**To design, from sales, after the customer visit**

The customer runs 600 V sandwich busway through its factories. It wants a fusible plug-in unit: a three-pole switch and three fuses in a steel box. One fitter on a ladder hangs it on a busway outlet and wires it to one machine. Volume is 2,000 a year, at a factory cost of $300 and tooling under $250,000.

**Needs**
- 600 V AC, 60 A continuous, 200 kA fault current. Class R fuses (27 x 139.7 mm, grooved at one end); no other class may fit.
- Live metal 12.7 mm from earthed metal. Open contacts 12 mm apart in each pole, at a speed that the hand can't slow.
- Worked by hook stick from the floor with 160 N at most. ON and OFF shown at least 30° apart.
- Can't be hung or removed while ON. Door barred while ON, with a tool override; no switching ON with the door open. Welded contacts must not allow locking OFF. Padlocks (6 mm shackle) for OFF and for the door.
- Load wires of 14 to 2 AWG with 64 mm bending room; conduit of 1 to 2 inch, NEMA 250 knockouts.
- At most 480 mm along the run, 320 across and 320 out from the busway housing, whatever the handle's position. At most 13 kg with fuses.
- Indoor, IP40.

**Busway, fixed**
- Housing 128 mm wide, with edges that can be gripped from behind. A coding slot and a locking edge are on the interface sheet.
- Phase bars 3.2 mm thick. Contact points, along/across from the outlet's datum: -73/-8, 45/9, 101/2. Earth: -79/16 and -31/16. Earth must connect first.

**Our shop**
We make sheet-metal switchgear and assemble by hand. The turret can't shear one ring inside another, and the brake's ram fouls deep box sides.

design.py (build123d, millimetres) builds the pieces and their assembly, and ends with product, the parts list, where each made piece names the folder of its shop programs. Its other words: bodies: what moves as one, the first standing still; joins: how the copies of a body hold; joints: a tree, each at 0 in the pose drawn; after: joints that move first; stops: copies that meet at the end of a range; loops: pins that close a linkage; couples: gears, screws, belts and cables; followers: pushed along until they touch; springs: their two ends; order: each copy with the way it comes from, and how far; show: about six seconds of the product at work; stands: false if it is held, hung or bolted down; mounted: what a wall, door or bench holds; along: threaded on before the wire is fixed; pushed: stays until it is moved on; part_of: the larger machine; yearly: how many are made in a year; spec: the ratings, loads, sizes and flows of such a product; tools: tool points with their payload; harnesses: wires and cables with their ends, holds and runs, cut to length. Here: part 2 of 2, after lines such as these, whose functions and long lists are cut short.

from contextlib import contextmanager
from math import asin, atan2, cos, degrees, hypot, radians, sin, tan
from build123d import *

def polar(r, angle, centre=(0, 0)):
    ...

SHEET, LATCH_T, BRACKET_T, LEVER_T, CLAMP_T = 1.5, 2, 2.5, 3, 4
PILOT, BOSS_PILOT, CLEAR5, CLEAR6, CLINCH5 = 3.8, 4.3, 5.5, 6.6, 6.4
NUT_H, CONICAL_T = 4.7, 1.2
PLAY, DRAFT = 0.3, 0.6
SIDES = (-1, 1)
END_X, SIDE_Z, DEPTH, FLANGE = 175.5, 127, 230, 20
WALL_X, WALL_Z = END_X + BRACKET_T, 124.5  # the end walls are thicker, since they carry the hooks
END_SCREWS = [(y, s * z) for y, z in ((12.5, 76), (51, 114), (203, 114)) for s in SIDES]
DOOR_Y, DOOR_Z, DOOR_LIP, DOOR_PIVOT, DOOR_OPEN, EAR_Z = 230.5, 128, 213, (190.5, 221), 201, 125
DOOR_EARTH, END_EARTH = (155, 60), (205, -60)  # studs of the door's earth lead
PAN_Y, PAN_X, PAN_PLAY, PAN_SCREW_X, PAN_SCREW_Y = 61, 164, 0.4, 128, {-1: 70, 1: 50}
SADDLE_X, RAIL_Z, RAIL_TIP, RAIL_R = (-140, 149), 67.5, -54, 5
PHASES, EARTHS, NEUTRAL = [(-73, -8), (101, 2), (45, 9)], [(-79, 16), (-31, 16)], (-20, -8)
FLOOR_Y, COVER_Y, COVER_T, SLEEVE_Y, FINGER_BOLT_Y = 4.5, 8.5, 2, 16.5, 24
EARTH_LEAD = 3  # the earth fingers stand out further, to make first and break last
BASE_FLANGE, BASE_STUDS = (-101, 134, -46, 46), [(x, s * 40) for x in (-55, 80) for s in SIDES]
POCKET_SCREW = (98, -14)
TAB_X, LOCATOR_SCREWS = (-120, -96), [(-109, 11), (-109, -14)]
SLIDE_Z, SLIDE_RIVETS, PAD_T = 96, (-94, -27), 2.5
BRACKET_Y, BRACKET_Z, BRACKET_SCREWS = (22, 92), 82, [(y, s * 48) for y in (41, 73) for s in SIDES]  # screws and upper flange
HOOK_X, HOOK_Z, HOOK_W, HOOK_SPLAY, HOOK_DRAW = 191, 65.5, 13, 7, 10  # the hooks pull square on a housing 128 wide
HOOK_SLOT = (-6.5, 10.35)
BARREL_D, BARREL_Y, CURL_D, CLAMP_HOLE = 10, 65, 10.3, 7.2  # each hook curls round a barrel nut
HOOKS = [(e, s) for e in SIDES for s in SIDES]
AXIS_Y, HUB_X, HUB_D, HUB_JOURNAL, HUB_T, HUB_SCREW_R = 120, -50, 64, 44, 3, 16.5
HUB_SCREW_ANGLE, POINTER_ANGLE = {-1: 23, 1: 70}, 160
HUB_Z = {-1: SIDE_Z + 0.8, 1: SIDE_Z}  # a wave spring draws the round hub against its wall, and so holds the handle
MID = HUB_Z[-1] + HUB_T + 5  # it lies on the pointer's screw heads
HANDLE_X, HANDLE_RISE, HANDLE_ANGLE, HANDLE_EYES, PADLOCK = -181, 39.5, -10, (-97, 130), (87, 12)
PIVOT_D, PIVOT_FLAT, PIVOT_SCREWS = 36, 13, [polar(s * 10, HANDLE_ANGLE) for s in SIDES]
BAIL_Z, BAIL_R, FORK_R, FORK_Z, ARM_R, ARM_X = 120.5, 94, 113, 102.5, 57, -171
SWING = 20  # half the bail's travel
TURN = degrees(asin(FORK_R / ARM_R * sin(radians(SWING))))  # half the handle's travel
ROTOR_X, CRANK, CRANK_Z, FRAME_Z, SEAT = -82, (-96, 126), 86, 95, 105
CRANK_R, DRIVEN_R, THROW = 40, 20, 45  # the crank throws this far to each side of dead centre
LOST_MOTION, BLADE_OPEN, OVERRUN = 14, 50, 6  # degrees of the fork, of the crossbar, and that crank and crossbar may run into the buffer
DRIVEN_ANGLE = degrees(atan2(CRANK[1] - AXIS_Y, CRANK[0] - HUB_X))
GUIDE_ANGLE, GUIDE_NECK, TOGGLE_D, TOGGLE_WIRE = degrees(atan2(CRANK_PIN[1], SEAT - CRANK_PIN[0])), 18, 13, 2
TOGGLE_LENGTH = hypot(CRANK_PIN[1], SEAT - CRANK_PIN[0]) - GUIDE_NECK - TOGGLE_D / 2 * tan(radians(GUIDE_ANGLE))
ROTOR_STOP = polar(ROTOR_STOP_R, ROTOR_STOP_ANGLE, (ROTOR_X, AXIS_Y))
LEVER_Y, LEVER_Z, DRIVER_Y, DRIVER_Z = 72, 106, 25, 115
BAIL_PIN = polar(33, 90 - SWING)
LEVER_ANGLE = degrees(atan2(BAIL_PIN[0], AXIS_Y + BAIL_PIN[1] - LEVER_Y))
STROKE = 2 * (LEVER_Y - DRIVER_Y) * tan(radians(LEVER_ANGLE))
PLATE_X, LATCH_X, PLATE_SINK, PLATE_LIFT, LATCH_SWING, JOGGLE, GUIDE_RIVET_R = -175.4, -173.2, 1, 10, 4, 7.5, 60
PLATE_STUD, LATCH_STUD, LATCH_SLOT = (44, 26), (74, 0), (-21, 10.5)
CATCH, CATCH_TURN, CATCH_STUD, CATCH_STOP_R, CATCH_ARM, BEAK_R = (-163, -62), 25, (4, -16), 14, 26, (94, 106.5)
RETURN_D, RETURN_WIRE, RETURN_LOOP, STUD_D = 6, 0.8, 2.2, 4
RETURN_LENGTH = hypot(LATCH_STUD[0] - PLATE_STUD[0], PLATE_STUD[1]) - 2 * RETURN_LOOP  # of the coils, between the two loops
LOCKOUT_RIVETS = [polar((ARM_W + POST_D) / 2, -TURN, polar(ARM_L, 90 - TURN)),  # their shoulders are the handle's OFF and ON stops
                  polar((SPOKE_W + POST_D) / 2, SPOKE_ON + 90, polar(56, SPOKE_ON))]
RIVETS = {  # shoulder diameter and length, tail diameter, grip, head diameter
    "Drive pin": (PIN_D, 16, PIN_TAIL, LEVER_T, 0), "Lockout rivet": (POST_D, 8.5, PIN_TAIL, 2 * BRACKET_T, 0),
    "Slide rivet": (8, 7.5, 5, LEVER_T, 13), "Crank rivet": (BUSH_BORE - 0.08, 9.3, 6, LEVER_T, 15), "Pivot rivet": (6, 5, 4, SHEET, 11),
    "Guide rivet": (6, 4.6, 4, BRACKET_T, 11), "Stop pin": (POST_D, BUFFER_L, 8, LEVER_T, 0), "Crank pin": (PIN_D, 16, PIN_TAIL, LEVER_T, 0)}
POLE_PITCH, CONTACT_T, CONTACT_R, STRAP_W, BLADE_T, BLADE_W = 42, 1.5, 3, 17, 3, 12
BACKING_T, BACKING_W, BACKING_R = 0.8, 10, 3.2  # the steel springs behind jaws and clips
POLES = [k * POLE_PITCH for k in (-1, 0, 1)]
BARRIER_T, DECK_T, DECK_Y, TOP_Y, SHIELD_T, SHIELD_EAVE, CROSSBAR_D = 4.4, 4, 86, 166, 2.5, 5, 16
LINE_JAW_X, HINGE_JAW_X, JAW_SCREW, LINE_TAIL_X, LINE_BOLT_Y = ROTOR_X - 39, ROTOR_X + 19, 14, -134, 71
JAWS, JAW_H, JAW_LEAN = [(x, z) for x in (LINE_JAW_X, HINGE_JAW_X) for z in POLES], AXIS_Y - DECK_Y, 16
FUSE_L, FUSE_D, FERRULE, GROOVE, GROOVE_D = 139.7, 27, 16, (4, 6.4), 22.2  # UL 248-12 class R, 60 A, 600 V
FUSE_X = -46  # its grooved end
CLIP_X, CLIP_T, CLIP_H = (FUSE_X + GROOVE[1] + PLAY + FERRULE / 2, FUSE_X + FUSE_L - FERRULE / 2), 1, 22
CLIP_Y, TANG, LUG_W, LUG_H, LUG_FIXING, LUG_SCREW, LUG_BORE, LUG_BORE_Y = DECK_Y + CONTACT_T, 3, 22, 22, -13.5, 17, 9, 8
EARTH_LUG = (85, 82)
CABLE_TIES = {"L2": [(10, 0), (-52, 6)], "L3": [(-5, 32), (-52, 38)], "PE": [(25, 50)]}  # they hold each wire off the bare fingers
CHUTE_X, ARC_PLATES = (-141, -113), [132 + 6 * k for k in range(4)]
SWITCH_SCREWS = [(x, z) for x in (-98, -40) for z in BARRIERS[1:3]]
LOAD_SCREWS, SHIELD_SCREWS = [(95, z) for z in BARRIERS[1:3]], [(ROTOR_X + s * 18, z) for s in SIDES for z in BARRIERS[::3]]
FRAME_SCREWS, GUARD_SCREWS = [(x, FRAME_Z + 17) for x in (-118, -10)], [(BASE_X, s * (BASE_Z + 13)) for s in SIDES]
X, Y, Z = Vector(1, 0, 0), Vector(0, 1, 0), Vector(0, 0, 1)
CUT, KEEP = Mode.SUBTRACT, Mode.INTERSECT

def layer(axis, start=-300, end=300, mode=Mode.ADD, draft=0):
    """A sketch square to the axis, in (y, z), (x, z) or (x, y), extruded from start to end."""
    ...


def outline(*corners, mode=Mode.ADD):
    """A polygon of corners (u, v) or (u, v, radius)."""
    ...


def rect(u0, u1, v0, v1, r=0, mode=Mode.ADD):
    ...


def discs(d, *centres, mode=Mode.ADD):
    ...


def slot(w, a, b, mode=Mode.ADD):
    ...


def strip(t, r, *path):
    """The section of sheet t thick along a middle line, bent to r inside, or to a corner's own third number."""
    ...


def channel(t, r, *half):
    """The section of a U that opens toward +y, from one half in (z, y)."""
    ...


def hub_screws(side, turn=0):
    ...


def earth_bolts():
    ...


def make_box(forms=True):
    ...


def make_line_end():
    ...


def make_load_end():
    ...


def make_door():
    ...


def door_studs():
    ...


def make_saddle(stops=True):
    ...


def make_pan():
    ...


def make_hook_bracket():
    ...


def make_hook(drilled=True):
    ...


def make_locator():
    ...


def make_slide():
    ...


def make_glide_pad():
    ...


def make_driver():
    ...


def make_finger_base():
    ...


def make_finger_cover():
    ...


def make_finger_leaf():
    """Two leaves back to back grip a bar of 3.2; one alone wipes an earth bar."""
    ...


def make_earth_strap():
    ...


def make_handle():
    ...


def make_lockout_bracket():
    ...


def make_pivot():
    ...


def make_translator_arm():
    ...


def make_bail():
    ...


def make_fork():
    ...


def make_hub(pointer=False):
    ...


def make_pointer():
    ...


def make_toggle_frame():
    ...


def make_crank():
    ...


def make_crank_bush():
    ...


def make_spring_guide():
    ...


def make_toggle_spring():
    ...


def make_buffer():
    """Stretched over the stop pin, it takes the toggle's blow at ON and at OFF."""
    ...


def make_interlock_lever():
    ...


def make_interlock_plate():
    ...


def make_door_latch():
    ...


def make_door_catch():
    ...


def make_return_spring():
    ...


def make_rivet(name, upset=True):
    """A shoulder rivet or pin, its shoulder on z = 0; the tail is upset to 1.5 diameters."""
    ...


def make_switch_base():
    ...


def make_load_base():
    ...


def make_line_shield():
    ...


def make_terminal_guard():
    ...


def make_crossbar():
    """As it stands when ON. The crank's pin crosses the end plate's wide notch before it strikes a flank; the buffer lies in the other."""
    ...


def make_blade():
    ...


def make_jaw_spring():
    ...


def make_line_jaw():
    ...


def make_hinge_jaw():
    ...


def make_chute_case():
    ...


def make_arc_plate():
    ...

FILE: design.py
def make_fuse_clip():
    r, centre = (FUSE_D + CLIP_T) / 2, (0, CLIP_H)
    lip = polar(2.2, 105, polar(r, 15, centre))
    with BuildPart() as clip:  # each cheek lies on the ferrule from 45 degrees below its middle to 15 above, and spreads 0.8 to let it in
        half = ((8, CLIP_T / 2, CLIP_T), (8, CLIP_H + 8 - r / cos(radians(45))), (*polar(r / cos(radians(30)), -15, centre), FUSE_D / 2),
                lip, polar(6, 60, lip))
        with layer(X, -FERRULE / 2, FERRULE / 2):
            channel(CLIP_T, 2, *half)
        with layer(Y, 0, CLIP_T, CUT):
            Circle(CLEAR5 / 2)
    return clip.part


def make_clip_spring():
    z = FUSE_D / 2 + CLIP_T + BACKING_T / 2
    with BuildPart() as backing:
        with layer(X, -BACKING_W / 2, BACKING_W / 2):
            channel(BACKING_T, BACKING_R, (z, -BACKING_T / 2), (z, TANG + CLIP_H + 2))
        with layer(Y, mode=CUT):
            Circle(CLEAR5 / 2)
    return backing.part


def make_rejector():
    x, y = FUSE_X + sum(GROOVE) / 2 - CLIP_X[0], CLIP_T + SHEET / 2
    with BuildPart() as fork:  # UL 4248-12: only the groove of a class R ferrule passes between its horns
        with layer(Z, -6, 6):
            strip(SHEET, SHEET, (FERRULE / 2, y), (x, y), (x, 8))
        with layer(X, x - SHEET / 2, x + SHEET / 2):
            rect(6, CLIP_H + 9, -16.5, 16.5, 2)
            slot(GROOVE_D + 2 * PLAY, (CLIP_H, 0), (2 * CLIP_H, 0), CUT)
        with layer(Y, mode=CUT):
            Circle(CLEAR5 / 2)
    return fork.part


def lug_section():
    tail, front, back = LUG_FIXING - 5.5, LUG_SCREW - 8, LUG_SCREW + 8
    return [(tail, 0), (back, 0), (back, LUG_H), (front, LUG_H), (front, TANG), (tail, TANG)]


def make_lug():
    with BuildPart() as lug:  # for 14 to 2 AWG: the thread runs out into the wider bore, and the screw's round point reaches its floor
        with layer(Z, -LUG_W / 2, LUG_W / 2):
            outline(*lug_section())
        with layer(X, mode=CUT):
            discs(LUG_BORE, (LUG_BORE_Y, 0))
        with layer(Y, LUG_BORE_Y, LUG_H, CUT):
            discs(8, (LUG_SCREW, 0))
        with layer(Y, mode=CUT):
            discs(CLEAR5, (0, 0), (LUG_FIXING, 0))
    return lug.part


# ---- Bought parts ----

def ring(bore, d, length):
    with BuildPart() as part:
        with layer(Z, 0, length):
            Circle(d / 2)
            Circle(bore / 2, mode=CUT)
    return part.part


def nut(d, flats, high):
    with BuildPart() as part:
        with layer(Z, 0, high):
            RegularPolygon(flats / 2, 6, major_radius=False)
            Circle(d / 2, mode=CUT)
    return part.part


def rod(d, length):
    with BuildPart() as part:
        with layer(Z, 0, length):
            Circle(d / 2)
    return part.part


def screw(d, length, head, high, drive, collar=0):
    with BuildPart() as part:
        with layer(Z, 0, high):
            RegularPolygon(head / 2, 6, major_radius=False) if drive == "hex" else Circle(head / 2)
        if drive != "hex":
            fillet(part.edges().group_by(Axis.Z)[-1], 0.5 if drive == "socket" else high / 2)
            with layer(Z, high / 2, high, CUT):
                RegularPolygon(0.4 * d, 6, major_radius=False) if drive == "socket" else Rectangle(head, d / 4)
        if collar:
            with layer(Z, 0, 0.9):
                Circle(collar / 2)
        with layer(Z, 0, -length):
            Circle(d / 2)
    return part.part


def make_barrel_nut():
    with BuildPart() as part:
        with layer(X, -HOOK_W / 2, HOOK_W / 2):
            Circle(BARREL_D / 2)
        with layer(Z, mode=CUT):
            Circle(3)
    return part.part


def make_lug_screw():
    with BuildPart() as part:
        with layer(Z, 0, -20):
            Circle(4)
        fillet(part.edges().group_by(Axis.Z)[0], 3.5)
        with layer(Z, 0, -4, CUT):
            RegularPolygon(2, 6, major_radius=False)
    return part.part


def make_fuse():
    with BuildPart() as fuse:
        for d, start, end in ((FUSE_D, 0, GROOVE[0]), (GROOVE_D, *GROOVE), (FUSE_D, GROOVE[1], FERRULE),
                              (FUSE_D - 1.8, FERRULE, FUSE_L - FERRULE), (FUSE_D, FUSE_L - FERRULE, FUSE_L)):
            with layer(Z, start, end):
                Circle(d / 2)
    return fuse.part


# ---- Assembly ----

def at(x=0, y=0, z=0):
    return Vector(x, y, z + MID)


def on(x=0, y=0, z=0, way=Z, turn=0):
    """A place in the box, with the piece's z along way."""
    return Plane(at(x, y, z), x_dir=X if abs(way.X) < 1e-6 else Z.cross(way), z_dir=way).location * Rot(0, 0, turn)


HOOK_PIVOTS = [on(e * HOOK_X, BRACKET_Y[1], s * (HOOK_Z - 6)) * Rot(0, 90 - 90 * s, 0) * Rot(-HOOK_SPLAY, 0, 0) for e, s in HOOKS]
HOOKS_AT = [pivot * Pos(0, 0, 6) * Rot(-90, 0, 0) for pivot in HOOK_PIVOTS]  # each rocks on its washer's rim
ROTOR, HUB = (ROTOR_X, AXIS_Y), (HUB_X, AXIS_Y)
DRIVEN_PIN, SPRING_PIN = polar(DRIVEN_R, DRIVEN_ANGLE - THROW, CRANK), polar(CRANK_R, -THROW, CRANK)
LEVER_PIN, DRIVER_PIN = (HUB_X + BAIL_PIN[0], AXIS_Y + BAIL_PIN[1]), (HUB_X - STROKE / 2, DRIVER_Y)
GUIDE_Z = CRANK_Z - PLAY - LEVER_T / 2
ALONG_GUIDE, ALONG_LEVER = Vector(polar(1, GUIDE_ANGLE)), Vector(polar(1, 90 - LEVER_ANGLE))
LATCH_PULL = (Vector(0, *LATCH_STUD) - Vector(0, *PLATE_STUD)).normalized()
TOGGLE_AT = on(*polar(GUIDE_NECK, GUIDE_ANGLE, SPRING_PIN), GUIDE_Z, ALONG_GUIDE)
RETURNS_AT = [on(*(Vector(PLATE_X + 10, AXIS_Y + PLATE_STUD[0], PLATE_STUD[1]) + LATCH_PULL * RETURN_LOOP), LATCH_PULL),
              on(CATCH[0] + CATCH_STUD[0] + RETURN_LOOP, DOOR_Y - 8, CATCH[1] + CATCH_STUD[1], X)]
STUDS = [on(PLATE_X, AXIS_Y + PLATE_STUD[0], PLATE_STUD[1], X), on(LATCH_X, AXIS_Y + LATCH_STUD[0], LATCH_STUD[1], X),
         on(CATCH[0] + CATCH_STUD[0], DOOR_Y - PLAY, CATCH[1] + CATCH_STUD[1], -Y),
         *(on(CATCH[0] + x, DOOR_Y + SHEET, CATCH[1] + z, -Y) for x, z in door_studs())]
KEEPERS = [STUDS[k] * Pos(0, 0, high) for k, high in ((0, 13.3), (1, 11), (2, 11), (4, 12.8))]  # lock nuts keep the springs' loops on
EARTH_STUDS = [on(DOOR_EARTH[0], DOOR_Y + SHEET, DOOR_EARTH[1], -Y), on(WALL_X, *END_EARTH, -X)]
EARTH_SEATS = [place * Pos(0, 0, t) for place, t in zip(EARTH_STUDS, (SHEET, BRACKET_T))]
TERMINALS = [  # the face under each terminal screw's conical washer, and the grip down to its nut, all of it metal
    *((on(x, FINGER_BOLT_Y, z + CONTACT_T), 2 * CONTACT_T) for x, z in PHASES),  # 1 to 3
    *((on(CLIP_X[0], CLIP_Y + CLIP_T + SHEET, z, Y), SHEET + CLIP_T + CONTACT_T + BACKING_T) for z in POLES),  # 4 to 6
    *((on(CLIP_X[1], CLIP_Y + CLIP_T, z, Y), CLIP_T + TANG + BACKING_T) for z in POLES),  # 7 to 9
    (on(EARTH_LUG[0], PAN_Y + TANG, EARTH_LUG[1], Y), TANG + SHEET)]  # 10
LINE_SCREWS = [on(LINE_TAIL_X, LINE_BOLT_Y, z, -X) for z in POLES]
EARTH_SCREWS = [on(*bolt, EARTHS[0][1], -Z) for bolt in earth_bolts()]
STRAP_SEATS = [place * Pos(0, 0, -CONTACT_T - LEVER_T - CONICAL_T) for place in EARTH_SCREWS]
WASHERS_AT = [place for place, _ in TERMINALS] + LINE_SCREWS + STRAP_SEATS
LUGS_AT = [*(on(CLIP_X[1], CLIP_Y - TANG, z) for z in POLES), on(EARTH_LUG[0], PAN_Y, EARTH_LUG[1])]

if __name__ == "__main__":
    bracket, hook, leaf, lug, clip = make_hook_bracket(), make_hook(), make_finger_leaf(), make_lug(), make_fuse_clip()
    blade, line_jaw, hinge_jaw, case, arc_plate = make_blade(), make_line_jaw(), make_hinge_jaw(), make_chute_case(), make_arc_plate()
    pin, lockout_rivet, slide_rivet, crank_rivet, pivot_rivet, guide_rivet, stop_pin, crank_pin = map(make_rivet, RIVETS)
    jaw_spring, clip_spring, rejector = make_jaw_spring(), make_clip_spring(), make_rejector()
    short_tapping, tapping = (screw(4.8, length, 8, 4.3, "hex", 10.5) for length in (9.5, 13))
    wall_screw, terminal_screw, fuse = screw(5, 8, 8, 4.3, "hex", 10.5), screw(5, 12, 8, 3.5, "hex"), make_fuse()
    nut5, lock_nut4, lock_nut5, lock_nut6 = nut(5, 8, NUT_H), nut(4, 7, 5), nut(5, 8, 6.2), nut(6, 10, 7)
    clinch_nut = ring(5, 8.7, 2) + ring(5, CLINCH5, -0.9)
    assembly = Compound(children=[
        on() * make_box(),  # Box-1
        on() * make_saddle(),  # Saddle-1
        on() * make_line_end(),  # Line end-1
        on() * make_load_end(),  # Load end-1
        on() * make_door(),  # Door-1
        on() * make_pan(),  # Pan-1
        *[on(e * WALL_X, y, z, X * e) * wall_screw for e in SIDES for y, z in END_SCREWS],  # End screw
        *[on(e * PAN_SCREW_X, PAN_SCREW_Y[s], s * SIDE_Z, Z * s) * short_tapping for s in SIDES for e in SIDES],  # Pan screw
        *[on(*DOOR_PIVOT, s * (DOOR_Z + SHEET + 0.1), Z * s) * screw(6, 16, 10, 4, "hex") for s in SIDES],  # Door bolt
        *[on(*DOOR_PIVOT, s * EAR_Z, Z * -s) * lock_nut6 for s in SIDES],  # Door nut
        *[on(e * WALL_X) * Rot(0, 90 - 90 * e, 0) * bracket for e in SIDES],  # Hook bracket
        *[on(e * (WALL_X + CLAMP_T), y, z, X * e) * wall_screw for e in SIDES for y, z in BRACKET_SCREWS],  # Bracket screw
        *[place * Rot(90, 0, 0) * Pos(0, -BRACKET_Y[1]) * hook for place in HOOKS_AT],  # Hook
        *[place * Pos(0, 0, BARREL_Y - BRACKET_Y[1]) * make_barrel_nut() for place in HOOKS_AT],  # Barrel nut
        *[place * Pos(0, 0, 1.6) * screw(6, 35, 10, 4, "hex") for place in HOOKS_AT],  # Clamp screw
        *[place * ring(6.4, 12, 1.6) for place in HOOKS_AT],  # Clamp washer
        *[place * Pos(0, 0, -CLAMP_T - 3) * ring(6, 9, 1) for place in HOOKS_AT],  # Screw retainer
        on() * make_locator(),  # Locator-1
        *[on(x, -BRACKET_T - LEVER_T, z, -Y) * screw(5, 16, 8, 4.3, "hex", 10.5) for x, z in LOCATOR_SCREWS],  # Locator screw
        on() * make_finger_base(),  # Finger base-1
        on() * make_finger_cover(),  # Finger cover-1
        *[on(x, 0, z) * leaf for x, z in PHASES],  # Finger leaf
        *[on(x, -EARTH_LEAD, z) * leaf for x, z in EARTHS],  # Finger leaf
        *[on(x, 0, z) * Rot(0, 180, 0) * leaf for x, z in PHASES],  # Finger leaf
        on(POCKET_SCREW[0], SHEET, POCKET_SCREW[1], -Y, 40) * screw(4, 16, 8, 2.4, "slot"),  # Cover screw-1
        *[on(x, 0, z, Y) * rod(STUD_D, 18) for x, z in BASE_STUDS],  # Base stud
        *[on(x, COVER_Y + COVER_T, z, Y) * lock_nut4 for x, z in [*BASE_STUDS, POCKET_SCREW]],  # Base nut
        on() * make_earth_strap(),  # Earth strap-1
        on() * make_slide(),  # Interlock slide-1
        on() * make_glide_pad(),  # Glide pad-1
        on() * make_driver(),  # Driver-1
        *[on(x, -PAD_T, SLIDE_Z, Y) * slide_rivet for x in SLIDE_RIVETS],  # Slide rivet
        on(HUB_X, LEVER_Y, LEVER_Z, turn=-LEVER_ANGLE) * make_interlock_lever(),  # Interlock lever-1
        on(HUB_X, LEVER_Y, LEVER_Z + 4.7, -Z) * pivot_rivet,  # Pivot rivet-1
        on(HUB_X, LEVER_Y, LEVER_Z + 4.7, -Z) * ring(6.4, 12, 1.6),  # Lever washer-1
        on(HANDLE_X, AXIS_Y) * Rot(HANDLE_ANGLE, 0, 0) * make_handle(),  # Handle-1
        on(0, AXIS_Y) * make_pivot(),  # Pivot-1
        on(0, AXIS_Y) * make_translator_arm(),  # Translator arm-1
        *[on(HANDLE_X - LEVER_T, AXIS_Y + y, z, -X) * screw(6, 25, 10, 4, "hex") for y, z in PIVOT_SCREWS],  # Handle screw
        *[on(ARM_X + LEVER_T, AXIS_Y + y, z, X) * lock_nut6 for y, z in PIVOT_SCREWS],  # Handle nut
        on(0, AXIS_Y) * make_lockout_bracket(),  # Lockout bracket-1
        *[on(-END_X, AXIS_Y + y, z, X) * lockout_rivet for y, z in LOCKOUT_RIVETS],  # Lockout rivet
        on(0, AXIS_Y) * make_interlock_plate(),  # Interlock plate-1
        on(0, AXIS_Y) * make_door_latch(),  # Door latch-1
        on(-END_X, AXIS_Y + GUIDE_RIVET_R, 0, X) * guide_rivet,  # Guide rivet-1
        on(CATCH[0], DOOR_Y, CATCH[1]) * make_door_catch(),  # Door catch-1
        on(CATCH[0], DOOR_Y + SHEET, CATCH[1], Y) * screw(5, 10, 9.5, 3, "slot"),  # Defeat screw-1
        on(CATCH[0], DOOR_Y - PLAY - LATCH_T, CATCH[1], -Y) * nut5,  # Defeat nut-1
        *[place * rod(STUD_D, 20) for place in STUDS],  # Stud
        *[place * rod(STUD_D, 10) for place in EARTH_STUDS],  # Earth stud
        *[place * lock_nut4 for place in KEEPERS],  # Stud nut
        *[place * Pos(0, 0, 1) * lock_nut4 for place in EARTH_SEATS],  # Stud nut
        *[place * make_return_spring() for place in RETURNS_AT],  # Return spring
        on(*HUB) * make_bail(),  # Bail-1
        on(*HUB, turn=-SWING) * make_fork(),  # Fork-1
        on(*HUB, BAIL_Z + LEVER_T) * ring(45, 54, SIDE_Z - SHEET - BAIL_Z - LEVER_T),  # Hub spring-1
        on(*HUB, HUB_Z[1], turn=HUB_SCREW_ANGLE[1]) * make_hub(),  # Hub-1
        on(*HUB, -HUB_Z[-1], -Z, -POINTER_ANGLE) * make_pointer(),  # Pointer-1
        *[on(HUB_X + x, AXIS_Y + y, s * (HUB_Z[s] + HUB_T), Z * s) * screw(5, 20, 8.5, 5, "socket") for s in SIDES for x, y in hub_screws(s)],  # Hub screw
        *[on(HUB_X + x, AXIS_Y + y, s * BAIL_Z - LEVER_T * (s > 0), Z * -s) * lock_nut5 for s in SIDES for x, y in hub_screws(s)],  # Hub nut
        on(*HUB, -HUB_Z[-1] - HUB_T, -Z, 80) * screw(6, 25, 12, 3.6, "slot"),  # Pointer screw-1
        on(*HUB, -BAIL_Z) * lock_nut6,  # Pointer nut-1
        on(*CRANK) * make_toggle_frame(),  # Toggle frame-1
        *[on(x, PAN_Y + LEVER_T, z, Y) * tapping for x, z in FRAME_SCREWS],  # Frame screw
        on(*CRANK, CRANK_Z, turn=-THROW) * make_crank(),  # Crank-1
        on(*CRANK, FRAME_Z, -Z) * crank_rivet,  # Crank rivet-1
        on(*CRANK, CRANK_Z) * make_crank_bush(),  # Crank bush-1
        on(*ROTOR_STOP, FRAME_Z, -Z) * stop_pin,  # Stop pin-1
        on(*ROTOR_STOP, FRAME_Z, -Z) * make_buffer(),  # Buffer-1
        on(*SPRING_PIN, GUIDE_Z - LEVER_T / 2, turn=GUIDE_ANGLE) * make_spring_guide(),  # Spring guide-1
        TOGGLE_AT * make_toggle_spring(),  # Toggle spring-1
        on(ARM_X + LEVER_T, *polar(ARM_R, 90 - TURN, (AXIS_Y, 0)), X) * pin,  # Drive pin-1
        on(*LEVER_PIN, BAIL_Z, -Z) * pin,  # Drive pin-2
        on(*DRIVEN_PIN, CRANK_Z + LEVER_T) * pin,  # Drive pin-3
        on(*SPRING_PIN, CRANK_Z, -Z) * crank_pin,  # Crank pin-1
        on(*DRIVER_PIN, DRIVER_Z, -Z) * pin,  # Drive pin-4
        on() * make_switch_base(),  # Switch base-1
        on() * make_load_base(),  # Load base-1
        *[on(x, PAN_Y - SHEET, z, -Y) * tapping for x, z in SWITCH_SCREWS + LOAD_SCREWS],  # Base screw
        on() * make_line_shield(),  # Line shield-1
        *[on(x, TOP_Y + SHIELD_T, z, Y) * tapping for x, z in SHIELD_SCREWS],  # Shield screw
        on() * make_terminal_guard(),  # Terminal guard-1
        *[on(x, PAN_Y + SHIELD_T, z, Y) * short_tapping for x, z in GUARD_SCREWS],  # Guard screw
        on(*ROTOR, turn=-BLADE_OPEN) * make_crossbar(),  # Crossbar-1
        *[on(*ROTOR, z, turn=-BLADE_OPEN) * blade for z in POLES],  # Contact blade
        *[on(*polar(-12.6, -BLADE_OPEN, ROTOR), z - 5) * rod(3, 10) for z in POLES],  # Spring pin
        *[on(LINE_JAW_X, DECK_Y, z) * line_jaw for z in POLES],  # Line jaw
        *[on(HINGE_JAW_X, DECK_Y, z) * hinge_jaw for z in POLES],  # Hinge jaw
        *[on(x, DECK_Y, z) * jaw_spring for x, z in JAWS],  # Jaw spring
        *[on(x + JAW_SCREW, CLIP_Y, z, Y) * tapping for x, z in JAWS],  # Fixing screw
        *[place * Pos(LUG_FIXING, TANG) * Rot(-90, 0, 0) * tapping for place in LUGS_AT],  # Fixing screw
        *[on(0, 0, z) * case for z in POLES],  # Chute case
        *[on(CHUTE_X[0] - 0.5, y, z) * arc_plate for z in POLES for y in ARC_PLATES],  # Arc plate
        *[on(x, CLIP_Y, z) * clip for x in CLIP_X for z in POLES],  # Fuse clip
        *[on(x, y, z) * clip_spring for x, y in zip(CLIP_X, (DECK_Y, CLIP_Y - TANG)) for z in POLES],  # Clip spring
        *[on(CLIP_X[0], CLIP_Y, z) * rejector for z in POLES],  # Rejector
        *[on(FUSE_X, CLIP_Y + CLIP_H, z, X) * fuse for z in POLES],  # Fuse
        *[place * lug for place in LUGS_AT],  # Lug
        *[place * Pos(LUG_SCREW, LUG_H + 8) * Rot(-90, 0, 0) * make_lug_screw() for place in LUGS_AT],  # Lug screw
        *[place * ring(5.3, 11, CONICAL_T) for place in WASHERS_AT],  # Spring washer
        *[place * Pos(0, 0, CONICAL_T) * terminal_screw for place, _ in TERMINALS],  # Terminal screw
        *[place * Pos(0, 0, -grip - NUT_H) * nut5 for place, grip in TERMINALS],  # Terminal nut
        *[place * Pos(0, 0, CONICAL_T) * screw(5, 10, 8, 3.5, "hex") for place in LINE_SCREWS],  # Line screw
        *[on(LINE_TAIL_X + CONTACT_T, LINE_BOLT_Y, z, X) * clinch_nut for z in POLES],  # Line nut
        *[place * terminal_screw for place in EARTH_SCREWS],  # Earth screw
        *[place * Pos(0, 0, -NUT_H) * nut5 for place in STRAP_SEATS],  # Strap nut
        *[on(x, SHEET + LEVER_T, z, Y) * nut5 for x, z in LOCATOR_SCREWS],  # Strap nut
    ])


def n(name, first, last=0):
    """Copies 1 to first of a piece, or first to last."""
    return [f"{name}-{k}" for k in (range(first, last + 1) if last else range(1, first + 1))]


def put(copies, way=None, travel=40, **more):
    step = {"put": [copies] if isinstance(copies, str) else copies, **more}
    return step if way is None else {**step, "from": way, "travel": travel}


def screwed(first, last, way):
    return [put(n(name, first, last), way, 40) for name in ("Spring washer", "Terminal screw")]


def made(material, finish, *names, **more):
    return {name: {"folder": name.lower().replace(" ", "_"), "material": material, "finish": finish, **more} for name in names}


def threaded(name, d, pitch, length):
    return {"bought": name, "material": "steel", "finish": "zinc steel",
            "threads": [{"male": True, "d": d, "pitch": pitch, "from": [0, 0, 0], "to": [0, 0, -length]}]}


def joint(name, kind, place, axis, span=None, base="frame", **more):
    return {"name": name, "type": kind, "on": base, "moves": name, "at": place, "axis": axis, **({"range": span} if span else {}), **more}


def spring(copy, place, length, first, second):
    return {"copy": copy, "from": [first, place.position], "to": [second, (place * Pos(0, 0, length)).position]}


def ring_end(copy, seat, out, size=5, **more):
    face = Plane(seat)
    return {"on": copy, "by": f"ring M{size}", "at": face.origin, "out": out, "row": face.z_dir, **more}


def pan_ties(net, drop, along):
    return {f"tie {k}": {"tie": "Pan-1", "at": at(x, PAN_Y - drop, z), "along": along, "after": "@chassis"}
            for k, (x, z) in enumerate(CABLE_TIES.get(net, []), 1)}


def line_cable(k, out, lengths):
    """4 AWG from finger k to line jaw k, with compression lugs for that wire. The first lies under its nut, away from the earth finger."""
    seat, grip = TERMINALS[k - 1]
    finger = ("Finger leaf-6", seat * Pos(0, 0, -grip) * Rot(180, 0, 0)) if k == 1 else (f"Finger leaf-{k}", seat)
    ends = {"finger": ring_end(*finger, out, mm2=25),
            "jaw": ring_end(f"Line jaw-{k}", LINE_SCREWS[k - 1], -Y, mm2=25, after="@chassis")}
    holds = pan_ties(f"L{k}", 5.6, -X)
    return {"name": f"Line cable {k}", "after": "@fingers", "ends": ends, "holds": holds, "runs": [["finger", *lengths, "jaw"]],
            "wires": [[f"L{k}", "finger.1", "jaw.1", "AWG4 black 600 V", 60]]}


CLAMPS = [(k, pivot.position, X * s, Plane(place)) for k, ((_, s), pivot, place) in enumerate(zip(HOOKS, HOOK_PIVOTS, HOOKS_AT), 1)]

product = {
    "name": "Fusible busway plug-in unit, 60 A 600 V",
    "yearly": 2000,
    "pieces": {
        **made("steel DC01", "#a4a8ab paint", "Box", "Door"),
        **made("structural steel S355", "#a4a8ab paint", "Line end", "Load end", "Saddle", "Hook bracket"),
        **made("steel C45", "zinc steel", "Hook"),
        **made("steel DC01", "zinc steel", "Pan", "Driver", "Toggle frame", "Lockout bracket", "Arc plate", "Rejector"),
        **made("structural steel S355", "yellow zinc steel", "Locator", "Interlock slide"),
        **made("structural steel S355", "zinc steel", "Handle", "Translator arm", "Bail", "Fork", "Crank", "Spring guide",
               "Interlock lever", "Interlock plate", "Door latch", "Door catch"),
        **made("cold-heading steel C10C", "zinc steel", *RIVETS, set=True),
        **made("spring steel", "steel", "Toggle spring", "Return spring", "Jaw spring", "Clip spring"),
        **made("phosphor bronze", "bronze", "Crank bush"),
        **made("rubber NBR", "black rubber", "Buffer"),  # 70 Shore A
        **made("PA6-GF30", "black plastic", "Hub", "Pointer"),
        **made("zinc", "zinc", "Pivot"),
        **made("PBT-GF30 V0", "black plastic", "Finger base", "Finger cover"),
        **made("PP V0", "black plastic", "Line shield", "Terminal guard"),
        **made("acetal (POM)", "black plastic", "Glide pad"),
        **made("BMC", "dark grey plastic", "Switch base", "Load base", "Crossbar", "Chute case"),
        # C17410 strip, sold mill-hardened: half the conductivity of copper, yields at 650 MPa and needs no ageing
        **made("beryllium copper", "silver", "Finger leaf"),
        **made("copper ETP", "silver", "Contact blade", "Line jaw", "Hinge jaw", "Fuse clip"),  # hard rolled; steel springs give the pressure
        **made("brass C260", "tin", "Earth strap"),
        **made("aluminium 6061-T6", "tin", "Lug"),
        **{f"{use} screw": threaded(f"ISO 7053 hex washer head tapping screw ST4.8x{length}", 4.8, -1.6, length)
           for length, uses in ((9.5, ("Pan", "Guard")), (13, ("Frame", "Base", "Shield", "Fixing"))) for use in uses},
        **{f"{use} screw": threaded("serrated hex washer head screw M5x8", 5, 0.8, 8) for use in ("End", "Bracket")},
        "Lug screw": threaded("socket set screw with round point M8x20", 8, 1.25, 16.5),
        "Locator screw": threaded("hex washer head screw M5x16", 5, 0.8, 16),
        "Cover screw": threaded("ISO 1580 slotted pan head screw M4x16", 4, 0.7, 16),
        "Defeat screw": threaded("ISO 1580 slotted pan head screw M5x10", 5, 0.8, 10),
        "Pointer screw": threaded("ISO 1580 slotted pan head screw M6x25", 6, 1, 25),
        "Door bolt": {"bought": "ISO4017 M6x16", "finish": "blackened steel"},
        "Hub screw": {"bought": "ISO4762 M5x20", "finish": "blackened steel"},
        **{name: {"bought": size} for name, size in {
            "Door nut": "ISO7040 M6", "Clamp screw": "ISO4017 M6x35", "Clamp washer": "ISO7089 M6", "Lever washer": "ISO7089 M6",
            "Base stud": "STUD M4x18", "Base nut": "ISO10511 M4", "Stud": "STUD M4x20", "Earth stud": "STUD M4x10", "Stud nut": "ISO10511 M4",
            "Handle screw": "ISO4017 M6x25", "Handle nut": "ISO7040 M6", "Hub nut": "ISO7040 M5", "Pointer nut": "ISO7040 M6",
            "Strap nut": "ISO4032 M5", "Defeat nut": "ISO4032 M5", "Line screw": "ISO4017 M5x10", "Line nut": "CLINCH M5",
            "Terminal screw": "ISO4017 M5x12", "Terminal nut": "ISO4032 M5", "Earth screw": "ISO4017 M5x12"}.items()},
        "Barrel nut": {"bought": "barrel nut M6, 10 x 13", "material": "steel", "finish": "zinc steel",
                       "threads": [{"male": False, "d": 6, "pitch": 1, "from": [0, 0, 4.5], "to": [0, 0, -4.5]}]},
        "Screw retainer": {"bought": "push-on retaining washer for M6", "material": "spring steel", "finish": "zinc steel"},
        "Spring washer": {"bought": "DIN 6796 conical spring washer 5.3 x 11 x 1.2", "material": "spring steel", "finish": "zinc steel"},
        "Hub spring": {"bought": "wave spring washer 45 x 54, free height 4.5, 80 N at 2", "material": "spring steel", "finish": "steel"},
        "Spring pin": {"bought": "ISO 8752 spring pin 3x10", "material": "spring steel", "finish": "steel"},
        "Fuse": {"bought": "cartridge fuse class RK5 60 A 600 V 6 W, 27 x 139.7", "finish": "#d9cfb4 plastic", "grams": 130},
    },
    "bodies": {
        "frame": ["Box-1"],
        "door": ["Door-1", *n("Stud", 4, 5), "Earth stud-1", *n("Stud nut", 4, 5)],
        "defeat": ["Door catch-1", "Defeat screw-1", "Defeat nut-1", "Stud-3", "Stud nut-3"],
        "latch": ["Door latch-1", "Stud-2", "Stud nut-2"],
        "plate": ["Interlock plate-1", "Stud-1", "Stud nut-1"],
        "handle": ["Handle-1", "Pivot-1", "Translator arm-1", "Drive pin-1", *n("Handle screw", 2), *n("Handle nut", 2)],
        "bail": ["Bail-1", "Fork-1", "Hub-1", "Pointer-1", "Pointer screw-1", "Pointer nut-1", "Drive pin-2",
                 *n("Hub screw", 4), *n("Hub nut", 4)],
        "crank": ["Crank-1", "Crank bush-1", "Drive pin-3", "Crank pin-1"],
        "guide": ["Spring guide-1"],
        "crossbar": ["Crossbar-1", *n("Contact blade", 3), *n("Spring pin", 3)],
        "lever": ["Interlock lever-1"],
        "interlock": ["Interlock slide-1", "Glide pad-1", "Driver-1", "Drive pin-4", *n("Slide rivet", 2)],
        **{body: copies for k, *_ in CLAMPS for body, copies in (
            (f"swing {k}", [f"Clamp washer-{k}"]), (f"clamp {k}", [f"Clamp screw-{k}", f"Screw retainer-{k}"]),
            (f"hook {k}", [f"Hook-{k}", f"Barrel nut-{k}"]))},
    },
    "joins": [
        ["Saddle-1", "Box-1", "weld"],  # spot welds
        # Studs and nuts in sheet are self-clinching: the sheet flows into a groove under their heads
        *([copy, "Box-1", "press"] for copy in n("Base stud", 4)),
        ["Earth stud-1", "Door-1", "press"], ["Earth stud-2", "Load end-1", "press"],
        *([copy, f"{host}-1", "press"] for copy, host in zip(n("Stud", 5), ("Interlock plate", "Door latch", "Door catch", "Door", "Door"))),
        *([copy, f"{host}-1", "stake"] for copy, host in zip(n("Drive pin", 4), ("Translator arm", "Bail", "Crank", "Driver"))),
        *([copy, "Interlock slide-1", "stake"] for copy in n("Slide rivet", 2)),
        *([copy, host, "stake"] for copy in n("Lockout rivet", 2) for host in ("Line end-1", "Lockout bracket-1")),
        ["Pivot rivet-1", "Pan-1", "stake"], ["Guide rivet-1", "Line end-1", "stake"], ["Crank rivet-1", "Toggle frame-1", "stake"],
        ["Stop pin-1", "Toggle frame-1", "stake"], ["Crank bush-1", "Crank-1", "press"],
        ["Crank pin-1", "Crank-1", "stake"], ["Buffer-1", "Stop pin-1", "press"],
        *([*pair, "press"] for pair in zip(n("Line nut", 3), n("Line jaw", 3))),
        *([*pair, "press"] for pair in zip(n("Spring pin", 3) + n("Screw retainer", 4), n("Contact blade", 3) + n("Clamp screw", 4))),
        *([*pair, "snap"] for pair in zip(2 * n("Fuse", 3), n("Fuse clip", 6))),
    ],
    "joints": [
        # Pins, pivots and flanks are greased; blades and fingers get contact grease
        joint("handle", "hinge", at(-END_X, AXIS_Y), X, [0, 2 * TURN]),
        joint("bail", "hinge", at(*HUB), Z, [0, 2 * SWING], holds_by=["Hub spring-1", "Bail-1"]),
        joint("crank", "hinge", at(*CRANK, CRANK_Z), Z, [-OVERRUN, 2 * THROW + OVERRUN]),
        joint("guide", "hinge", at(*SPRING_PIN, GUIDE_Z), -Z, [-2 * OVERRUN, 2 * (THROW + GUIDE_ANGLE + OVERRUN)], "crank"),
        joint("crossbar", "hinge", at(*ROTOR), Z, [-OVERRUN, BLADE_OPEN + OVERRUN], holds_by=["Hinge jaw-2", "Contact blade-2"]),
        joint("lever", "hinge", at(HUB_X, LEVER_Y, LEVER_Z), Z, [0, 2 * LEVER_ANGLE]),
        joint("interlock", "slide", at(HUB_X, 0, SLIDE_Z), X, [0, STROKE]),
        joint("latch", "hinge", at(LATCH_X, AXIS_Y), -X, [0, LATCH_SWING]),
        joint("door", "hinge", at(*DOOR_PIVOT), -Z, [0, DOOR_OPEN], after={"latch": LATCH_SWING}, holds_by="hand"),
        joint("plate", "slide", at(PLATE_X, AXIS_Y), Y, [-PLATE_SINK, PLATE_LIFT]),
        joint("defeat", "hinge", at(CATCH[0], DOOR_Y, CATCH[1]), Y, [0, CATCH_TURN], "door"),
        *(j for k, pivot, axis, seat in CLAMPS for j in (
            joint(f"swing {k}", "hinge", pivot, axis, slack=True),
            joint(f"clamp {k}", "hinge", seat.origin, -seat.z_dir, [0, 360 * HOOK_DRAW], f"swing {k}"),
            joint(f"hook {k}", "slide", seat.origin, seat.z_dir, [0, HOOK_DRAW], f"swing {k}"))),
    ],
    "stops": [
        *({"joint": name, "at": end, "between": pair} for name, travel, pair in (
            ("interlock", STROKE, ["Slide rivet-1", "Box-1"]),
            ("latch", LATCH_SWING, ["Door latch-1", "Guide rivet-1"]), ("defeat", CATCH_TURN, ["Door catch-1", "Stud-4"])) for end in (0, travel)),
        *({"joint": "plate", "at": end, "between": ["Interlock plate-1", "Guide rivet-1"]} for end in (-PLATE_SINK, PLATE_LIFT)),
        *({"joint": "handle", "at": end, "between": ["Translator arm-1", post]} for end, post in zip((0, 2 * TURN), n("Lockout rivet", 2))),
        *({"joint": "crank", "at": end, "between": ["Drive pin-3", "Toggle frame-1"]} for end in (-OVERRUN, 2 * THROW + OVERRUN)),
        *({"joint": "crossbar", "at": end, "between": ["Crossbar-1", "Buffer-1"]} for end in (0, BLADE_OPEN)),
        *({"joint": f"swing {k}", "at": end, "between": [f"{name}-{k}", f"Hook bracket-{(k + 1) // 2}"]}
          for k, *_ in CLAMPS for name, end in (("Hook", 0), ("Clamp washer", HOOK_SPLAY))),
        {"joint": "door", "at": 0, "between": ["Door-1", "Line end-1"]},
        {"joint": "door", "at": DOOR_OPEN, "between": ["Door-1", "Load end-1"]},
    ],
    "loops": [
        {"type": "slot", "between": ["lever", "bail"], "at": at(*LEVER_PIN, LEVER_Z), "axis": Z, "along": ALONG_LEVER},
        {"type": "slot", "between": ["lever", "interlock"], "at": at(*DRIVER_PIN, LEVER_Z), "axis": Z, "along": ALONG_LEVER},
    ],
    "followers": [
        # Past dead centre the toggle spring throws the crank ahead of the fork
        {"joint": "crank", "between": ["Drive pin-3", "Fork-1"], "pushed": True},
        {"joint": "guide", "between": ["Spring guide-1", "Toggle frame-1"], "pushed": True},
        {"joint": "crossbar", "between": ["Crossbar-1", "Crank pin-1"], "pushed": True},
        {"joint": "plate", "between": ["Interlock plate-1", "Door-1"], "toward": 1},
    ],
    "couples": [
        {"follows": "bail", "drive": "handle", "ratio": SWING / TURN, "between": ["Fork-1", "Drive pin-1"]},  # true within the fork's play
        *({"follows": f"hook {k}", "drive": f"clamp {k}", "ratio": 1 / 360, "between": [f"Barrel nut-{k}", f"Clamp screw-{k}"]} for k, *_ in CLAMPS),
    ],
    "springs": [
        spring("Toggle spring-1", TOGGLE_AT, TOGGLE_LENGTH, "guide", "frame"),
        spring("Return spring-1", RETURNS_AT[0], RETURN_LENGTH, "plate", "latch"),
        spring("Return spring-2", RETURNS_AT[1], RETURN_LENGTH, "defeat", "door"),
    ],
    "order": [
        put("Box-1"), put(n("Base stud", 4), -Y), put("Saddle-1", -Y),
        put("Glide pad-1", -Y), put("Interlock slide-1", Z, 90, turn={"at": at(0, -14, RAIL_Z - BRACKET_T), "axis": X, "angle": 90}),
        {"group": "driver", "steps": [put("Driver-1"), put("Drive pin-4", -Z)]},
        put("@driver", Y, 240), put(n("Slide rivet", 2), Y, 240),
        {"group": "fingers", "steps": [
            put("Finger base-1"), put(n("Finger leaf", 5), Y, 50), put(n("Finger leaf", 6, 8), Y, 70), put("Finger cover-1", Y),
            put("Cover screw-1", -Y), put("Base nut-5", Y), put(n("Spring washer", 3), Y),
            put(n("Terminal screw", 3), path=[Z * 13, Y * 30]), put(n("Terminal nut", 3), -Z), put("Earth strap-1", Y),
            put(n("Earth screw", 2), path=[Z * -13, Y * 30]), put(n("Spring washer", 14, 15), Z), put(n("Strap nut", 2), Z)]},
        put("@fingers", Y, 270), put(n("Base nut", 4), Y, 230), put("Locator-1", -Y, 70), put(n("Locator screw", 2), -Y, 70),
        put(n("Strap nut", 3, 4), path=[Y * 7, X * -20, Y * 230]),
        {"group": "switch", "steps": [
            put("Switch base-1"), put(n("Terminal nut", 4, 6), Y, 90), put(n("Clip spring", 3), Y, 90),
            *(step for k, jaw in enumerate(n("Line jaw", 3) + n("Hinge jaw", 3), 1) for step in (
                {"group": f"jaw {k}", "steps": [put(jaw), *[put(f"Line nut-{k}", X)] * (k <= 3), put(f"Jaw spring-{k}", X, 50)]},
                put(f"@jaw {k}", Y, 110))),
            put(n("Fixing screw", 6), Y, 100), put(n("Fuse clip", 3), Y, 90), put(n("Rejector", 3), Y, 90), *screwed(4, 6, Y),
            {"group": "rotor", "steps": [put("Crossbar-1"), put(n("Contact blade", 3), Vector(polar(1, -BLADE_OPEN)), 80),
                                         put(n("Spring pin", 3), path=[Z * 12, Y * 50])]},
            put("@rotor", Y, 90),
            *(step for k in (1, 2, 3) for step in (
                {"group": f"chute {k}", "steps": [put(f"Chute case-{k}"), put(n("Arc plate", 4 * k - 3, 4 * k), -X)]}, put(f"@chute {k}", Y, 90))),
            put("Line shield-1", Y, 50), put(n("Shield screw", 4), Y)]},
        {"group": "load side", "steps": [
            put("Load base-1"), put(n("Terminal nut", 7, 9), Y, 50), put(n("Clip spring", 4, 6), Y, 50), put(n("Lug", 3), Y, 50),
            put(n("Fixing screw", 7, 9), Y, 60), put(n("Fuse clip", 4, 6), Y, 50), *screwed(7, 9, Y), put(n("Lug screw", 3), Y)]},
        {"group": "toggle", "steps": [
            put("Toggle frame-1"),
            {"group": "strut", "steps": [put("Crank-1"), put("Crank bush-1", Z), put("Spring guide-1", -Z), put("Crank pin-1", -Z),
                                         put("Toggle spring-1", ALONG_GUIDE, 90)]},
            put("@strut", path=[ALONG_GUIDE * -15, Z * -40]), put(["Crank rivet-1", "Stop pin-1"], -Z), put("Drive pin-3", Z),
            put("Buffer-1", -Z)]},
        {"group": "chassis", "steps": [
            put("Pan-1"), put("Lever washer-1", -Z), put("Interlock lever-1", ALONG_LEVER, 90), put("Pivot rivet-1", -Z),
            put("Lug-4", Y), put(["Fixing screw-10", "Lug screw-4"], Y), put("@toggle", Y, 120), put(n("Frame screw", 2), Y, 120),
            put("@switch", path=[Z * -14, Y * 110]), put("@load side", Y, 110), put(n("Base screw", 6), -Y)]},
        put("@chassis", path=[ALONG_LEVER * 14, Z * -PAN_PLAY, Y * 230]), put(n("Pan screw", 3, 4), Z), put(n("Pan screw", 2), -Z),
        put(n("Spring washer", 11, 13), -X), put(n("Line screw", 3), -X), put("Terminal guard-1", path=[Y * 25, X * -40]), put(n("Guard screw", 2), Y, 180),
        *screwed(10, 10, Y), put("Terminal nut-10", path=[Y * -12, X * 100]),
        put("Fork-1", path=[Z * 4.5, Y * 150]),
        {"group": "bail", "steps": [put("Bail-1"), put("Drive pin-2", -Z)]}, put("@bail", path=[ALONG_LEVER * 14, Y * 140]),
        put("Hub spring-1", path=[X * 70, Y * 150]), put([*n("Hub nut", 2), "Pointer nut-1"], Z), put(n("Hub nut", 3, 4), X, 60),
        put("Pointer-1", -Z), put([*n("Hub screw", 2), "Pointer screw-1"], -Z), put("Hub-1", Z), put(n("Hub screw", 3, 4), Z),
        {"group": "line end", "steps": [
            put("Line end-1"), put("Lockout bracket-1", -X), put(n("Lockout rivet", 2), X), put("Pivot-1", -X, 60),
            {"group": "plate", "steps": [put("Interlock plate-1"), put("Stud-1", -X)]}, put("@plate", X),
            {"group": "latch", "steps": [put("Door latch-1"), put("Stud-2", -X)]}, put("@latch", X), put("Guide rivet-1", X),
            put("Return spring-1", X), put(n("Stud nut", 2), X),
            {"group": "arm", "steps": [put("Translator arm-1"), put("Drive pin-1", X)]}, put("@arm", X),
            put("Hook bracket-1", -X), put(n("Bracket screw", 4), -X), put("Handle-1", -X, 60), put(n("Handle screw", 2), -X, 70),
            put(n("Handle nut", 2), X)]},
        {"group": "load end", "steps": [put("Load end-1"), put("Earth stud-2", X)]},
        put("@line end", -X), put(n("End screw", 6), -X, 70), put("@load end", X), put("Stud nut-6", -X), put(n("End screw", 7, 12), X),
        put("Hook bracket-2", X), put(n("Bracket screw", 5, 8), X),
        *(step for k, pivot, axis, seat in CLAMPS for step in (
            put(f"Hook-{k}", path=[Z * axis.X * sum(HOOK_SLOT) / 2, Y * -140], turn={"at": pivot, "axis": axis, "angle": HOOK_SPLAY}),
            put(f"Barrel nut-{k}", X * (pivot.X / HOOK_X)),
            put(f"Screw retainer-{k}", Z * axis.X, 90), put(f"Clamp washer-{k}", seat.z_dir), put(f"Clamp screw-{k}", seat.z_dir))),
        put(n("Fuse", 3), Y, 150),
        {"group": "door", "steps": [
            put("Door-1"), put([*n("Stud", 4, 5), "Earth stud-1"], Y),
            {"group": "catch", "steps": [put("Door catch-1"), put("Stud-3", Y)]}, put("@catch", -Y),
            put("Defeat screw-1", Y), put("Defeat nut-1", -Y), put("Return spring-2", -Y), put(n("Stud nut", 3, 5), -Y)]},
        put("@door", Y, 60),
        put("Door bolt-1", -Z), put("Door bolt-2", Z), put("Door nut-1", Z), put("Door nut-2", -Z),
    ],
    "show": [
        {"move": {f"swing {k}": HOOK_SPLAY for k, *_ in CLAMPS}, "seconds": 0.5},
        {"move": {f"clamp {k}": 360 * 7 for k, *_ in CLAMPS}, "seconds": 0.8},
        {"move": {"latch": LATCH_SWING}, "seconds": 0.3}, {"move": {"door": 100}, "seconds": 1.2},
        {"move": {"door": 0}, "seconds": 1}, {"move": {"latch": 0}, "seconds": 0.2},
        {"move": {"handle": 2 * TURN}, "seconds": 2},
    ],

    "harnesses": [
        line_cable(1, Y - 3 * X, [83]), line_cable(2, Y - X, [93, "tie 1", 63, "tie 2", 106]), line_cable(3, Y - X, [56, "tie 1", 49, "tie 2", 111]),
        {"name": "Earth wire", "after": "@fingers",
         "ends": {"finger": ring_end("Finger leaf-5", EARTH_SCREWS[1], X), "lug": {
             "on": "Pan-1", "by": "ring M5", "at": at(EARTH_LUG[0], PAN_Y - SHEET, EARTH_LUG[1]), "out": -X - Z, "row": -Y, "after": "@chassis"}},
         "holds": pan_ties("PE", 4.1, X), "runs": [["finger", 76, "tie 1", 61, "lug"]], "wires": [["PE", "finger.1", "lug.1", "AWG10 green 600 V"]]},
        {"name": "Door earth lead", "after": "@load end",
         "ends": {"door": ring_end("Door-1", EARTH_SEATS[0], -Z, 4), "box": ring_end("Load end-1", EARTH_SEATS[1], Z, 4)},
         "runs": [{"via": ["box", 165, "door"], "cover": "green sleeve"}],  # it lies on the wall's edge when the door is wide open
         "wires": [["PE", "box.1", "door.1", "AWG10 green flex 600 V"]]},
    ],
    "spec": {
        "volts": 600, "amps": 60, "hz": 60, "ka": 200, "watts_lost": 30, "ip": 40,
        "mates": [["Finger leaf-1", "busway outlet"], ["Saddle-1", "busway housing"], ["Fuse clip-1", "class R fuse 60 A 600 V"]],
        "swap": {"pull": Y, "grip": "Box-1", "release": "interlock", "live": False, "tools": True},
        "work": [{"drive": "handle", "by": "hand", "out": "crossbar", "travel": BLADE_OPEN}],
        "loads": [{"joint": "handle", "newtons": 150},
                  {"on": "Hook-1", "newtons": 2200, "way": -CLAMPS[0][3].z_dir, "at": (HOOKS_AT[0] * Pos(0, 6.5, -135)).position}],  # 2.8 N m on its screw
    },
    "stands": False,
    "mounted": ["Saddle-1"],  # the four hooks draw it against the busway
    "part_of": "busway",
}
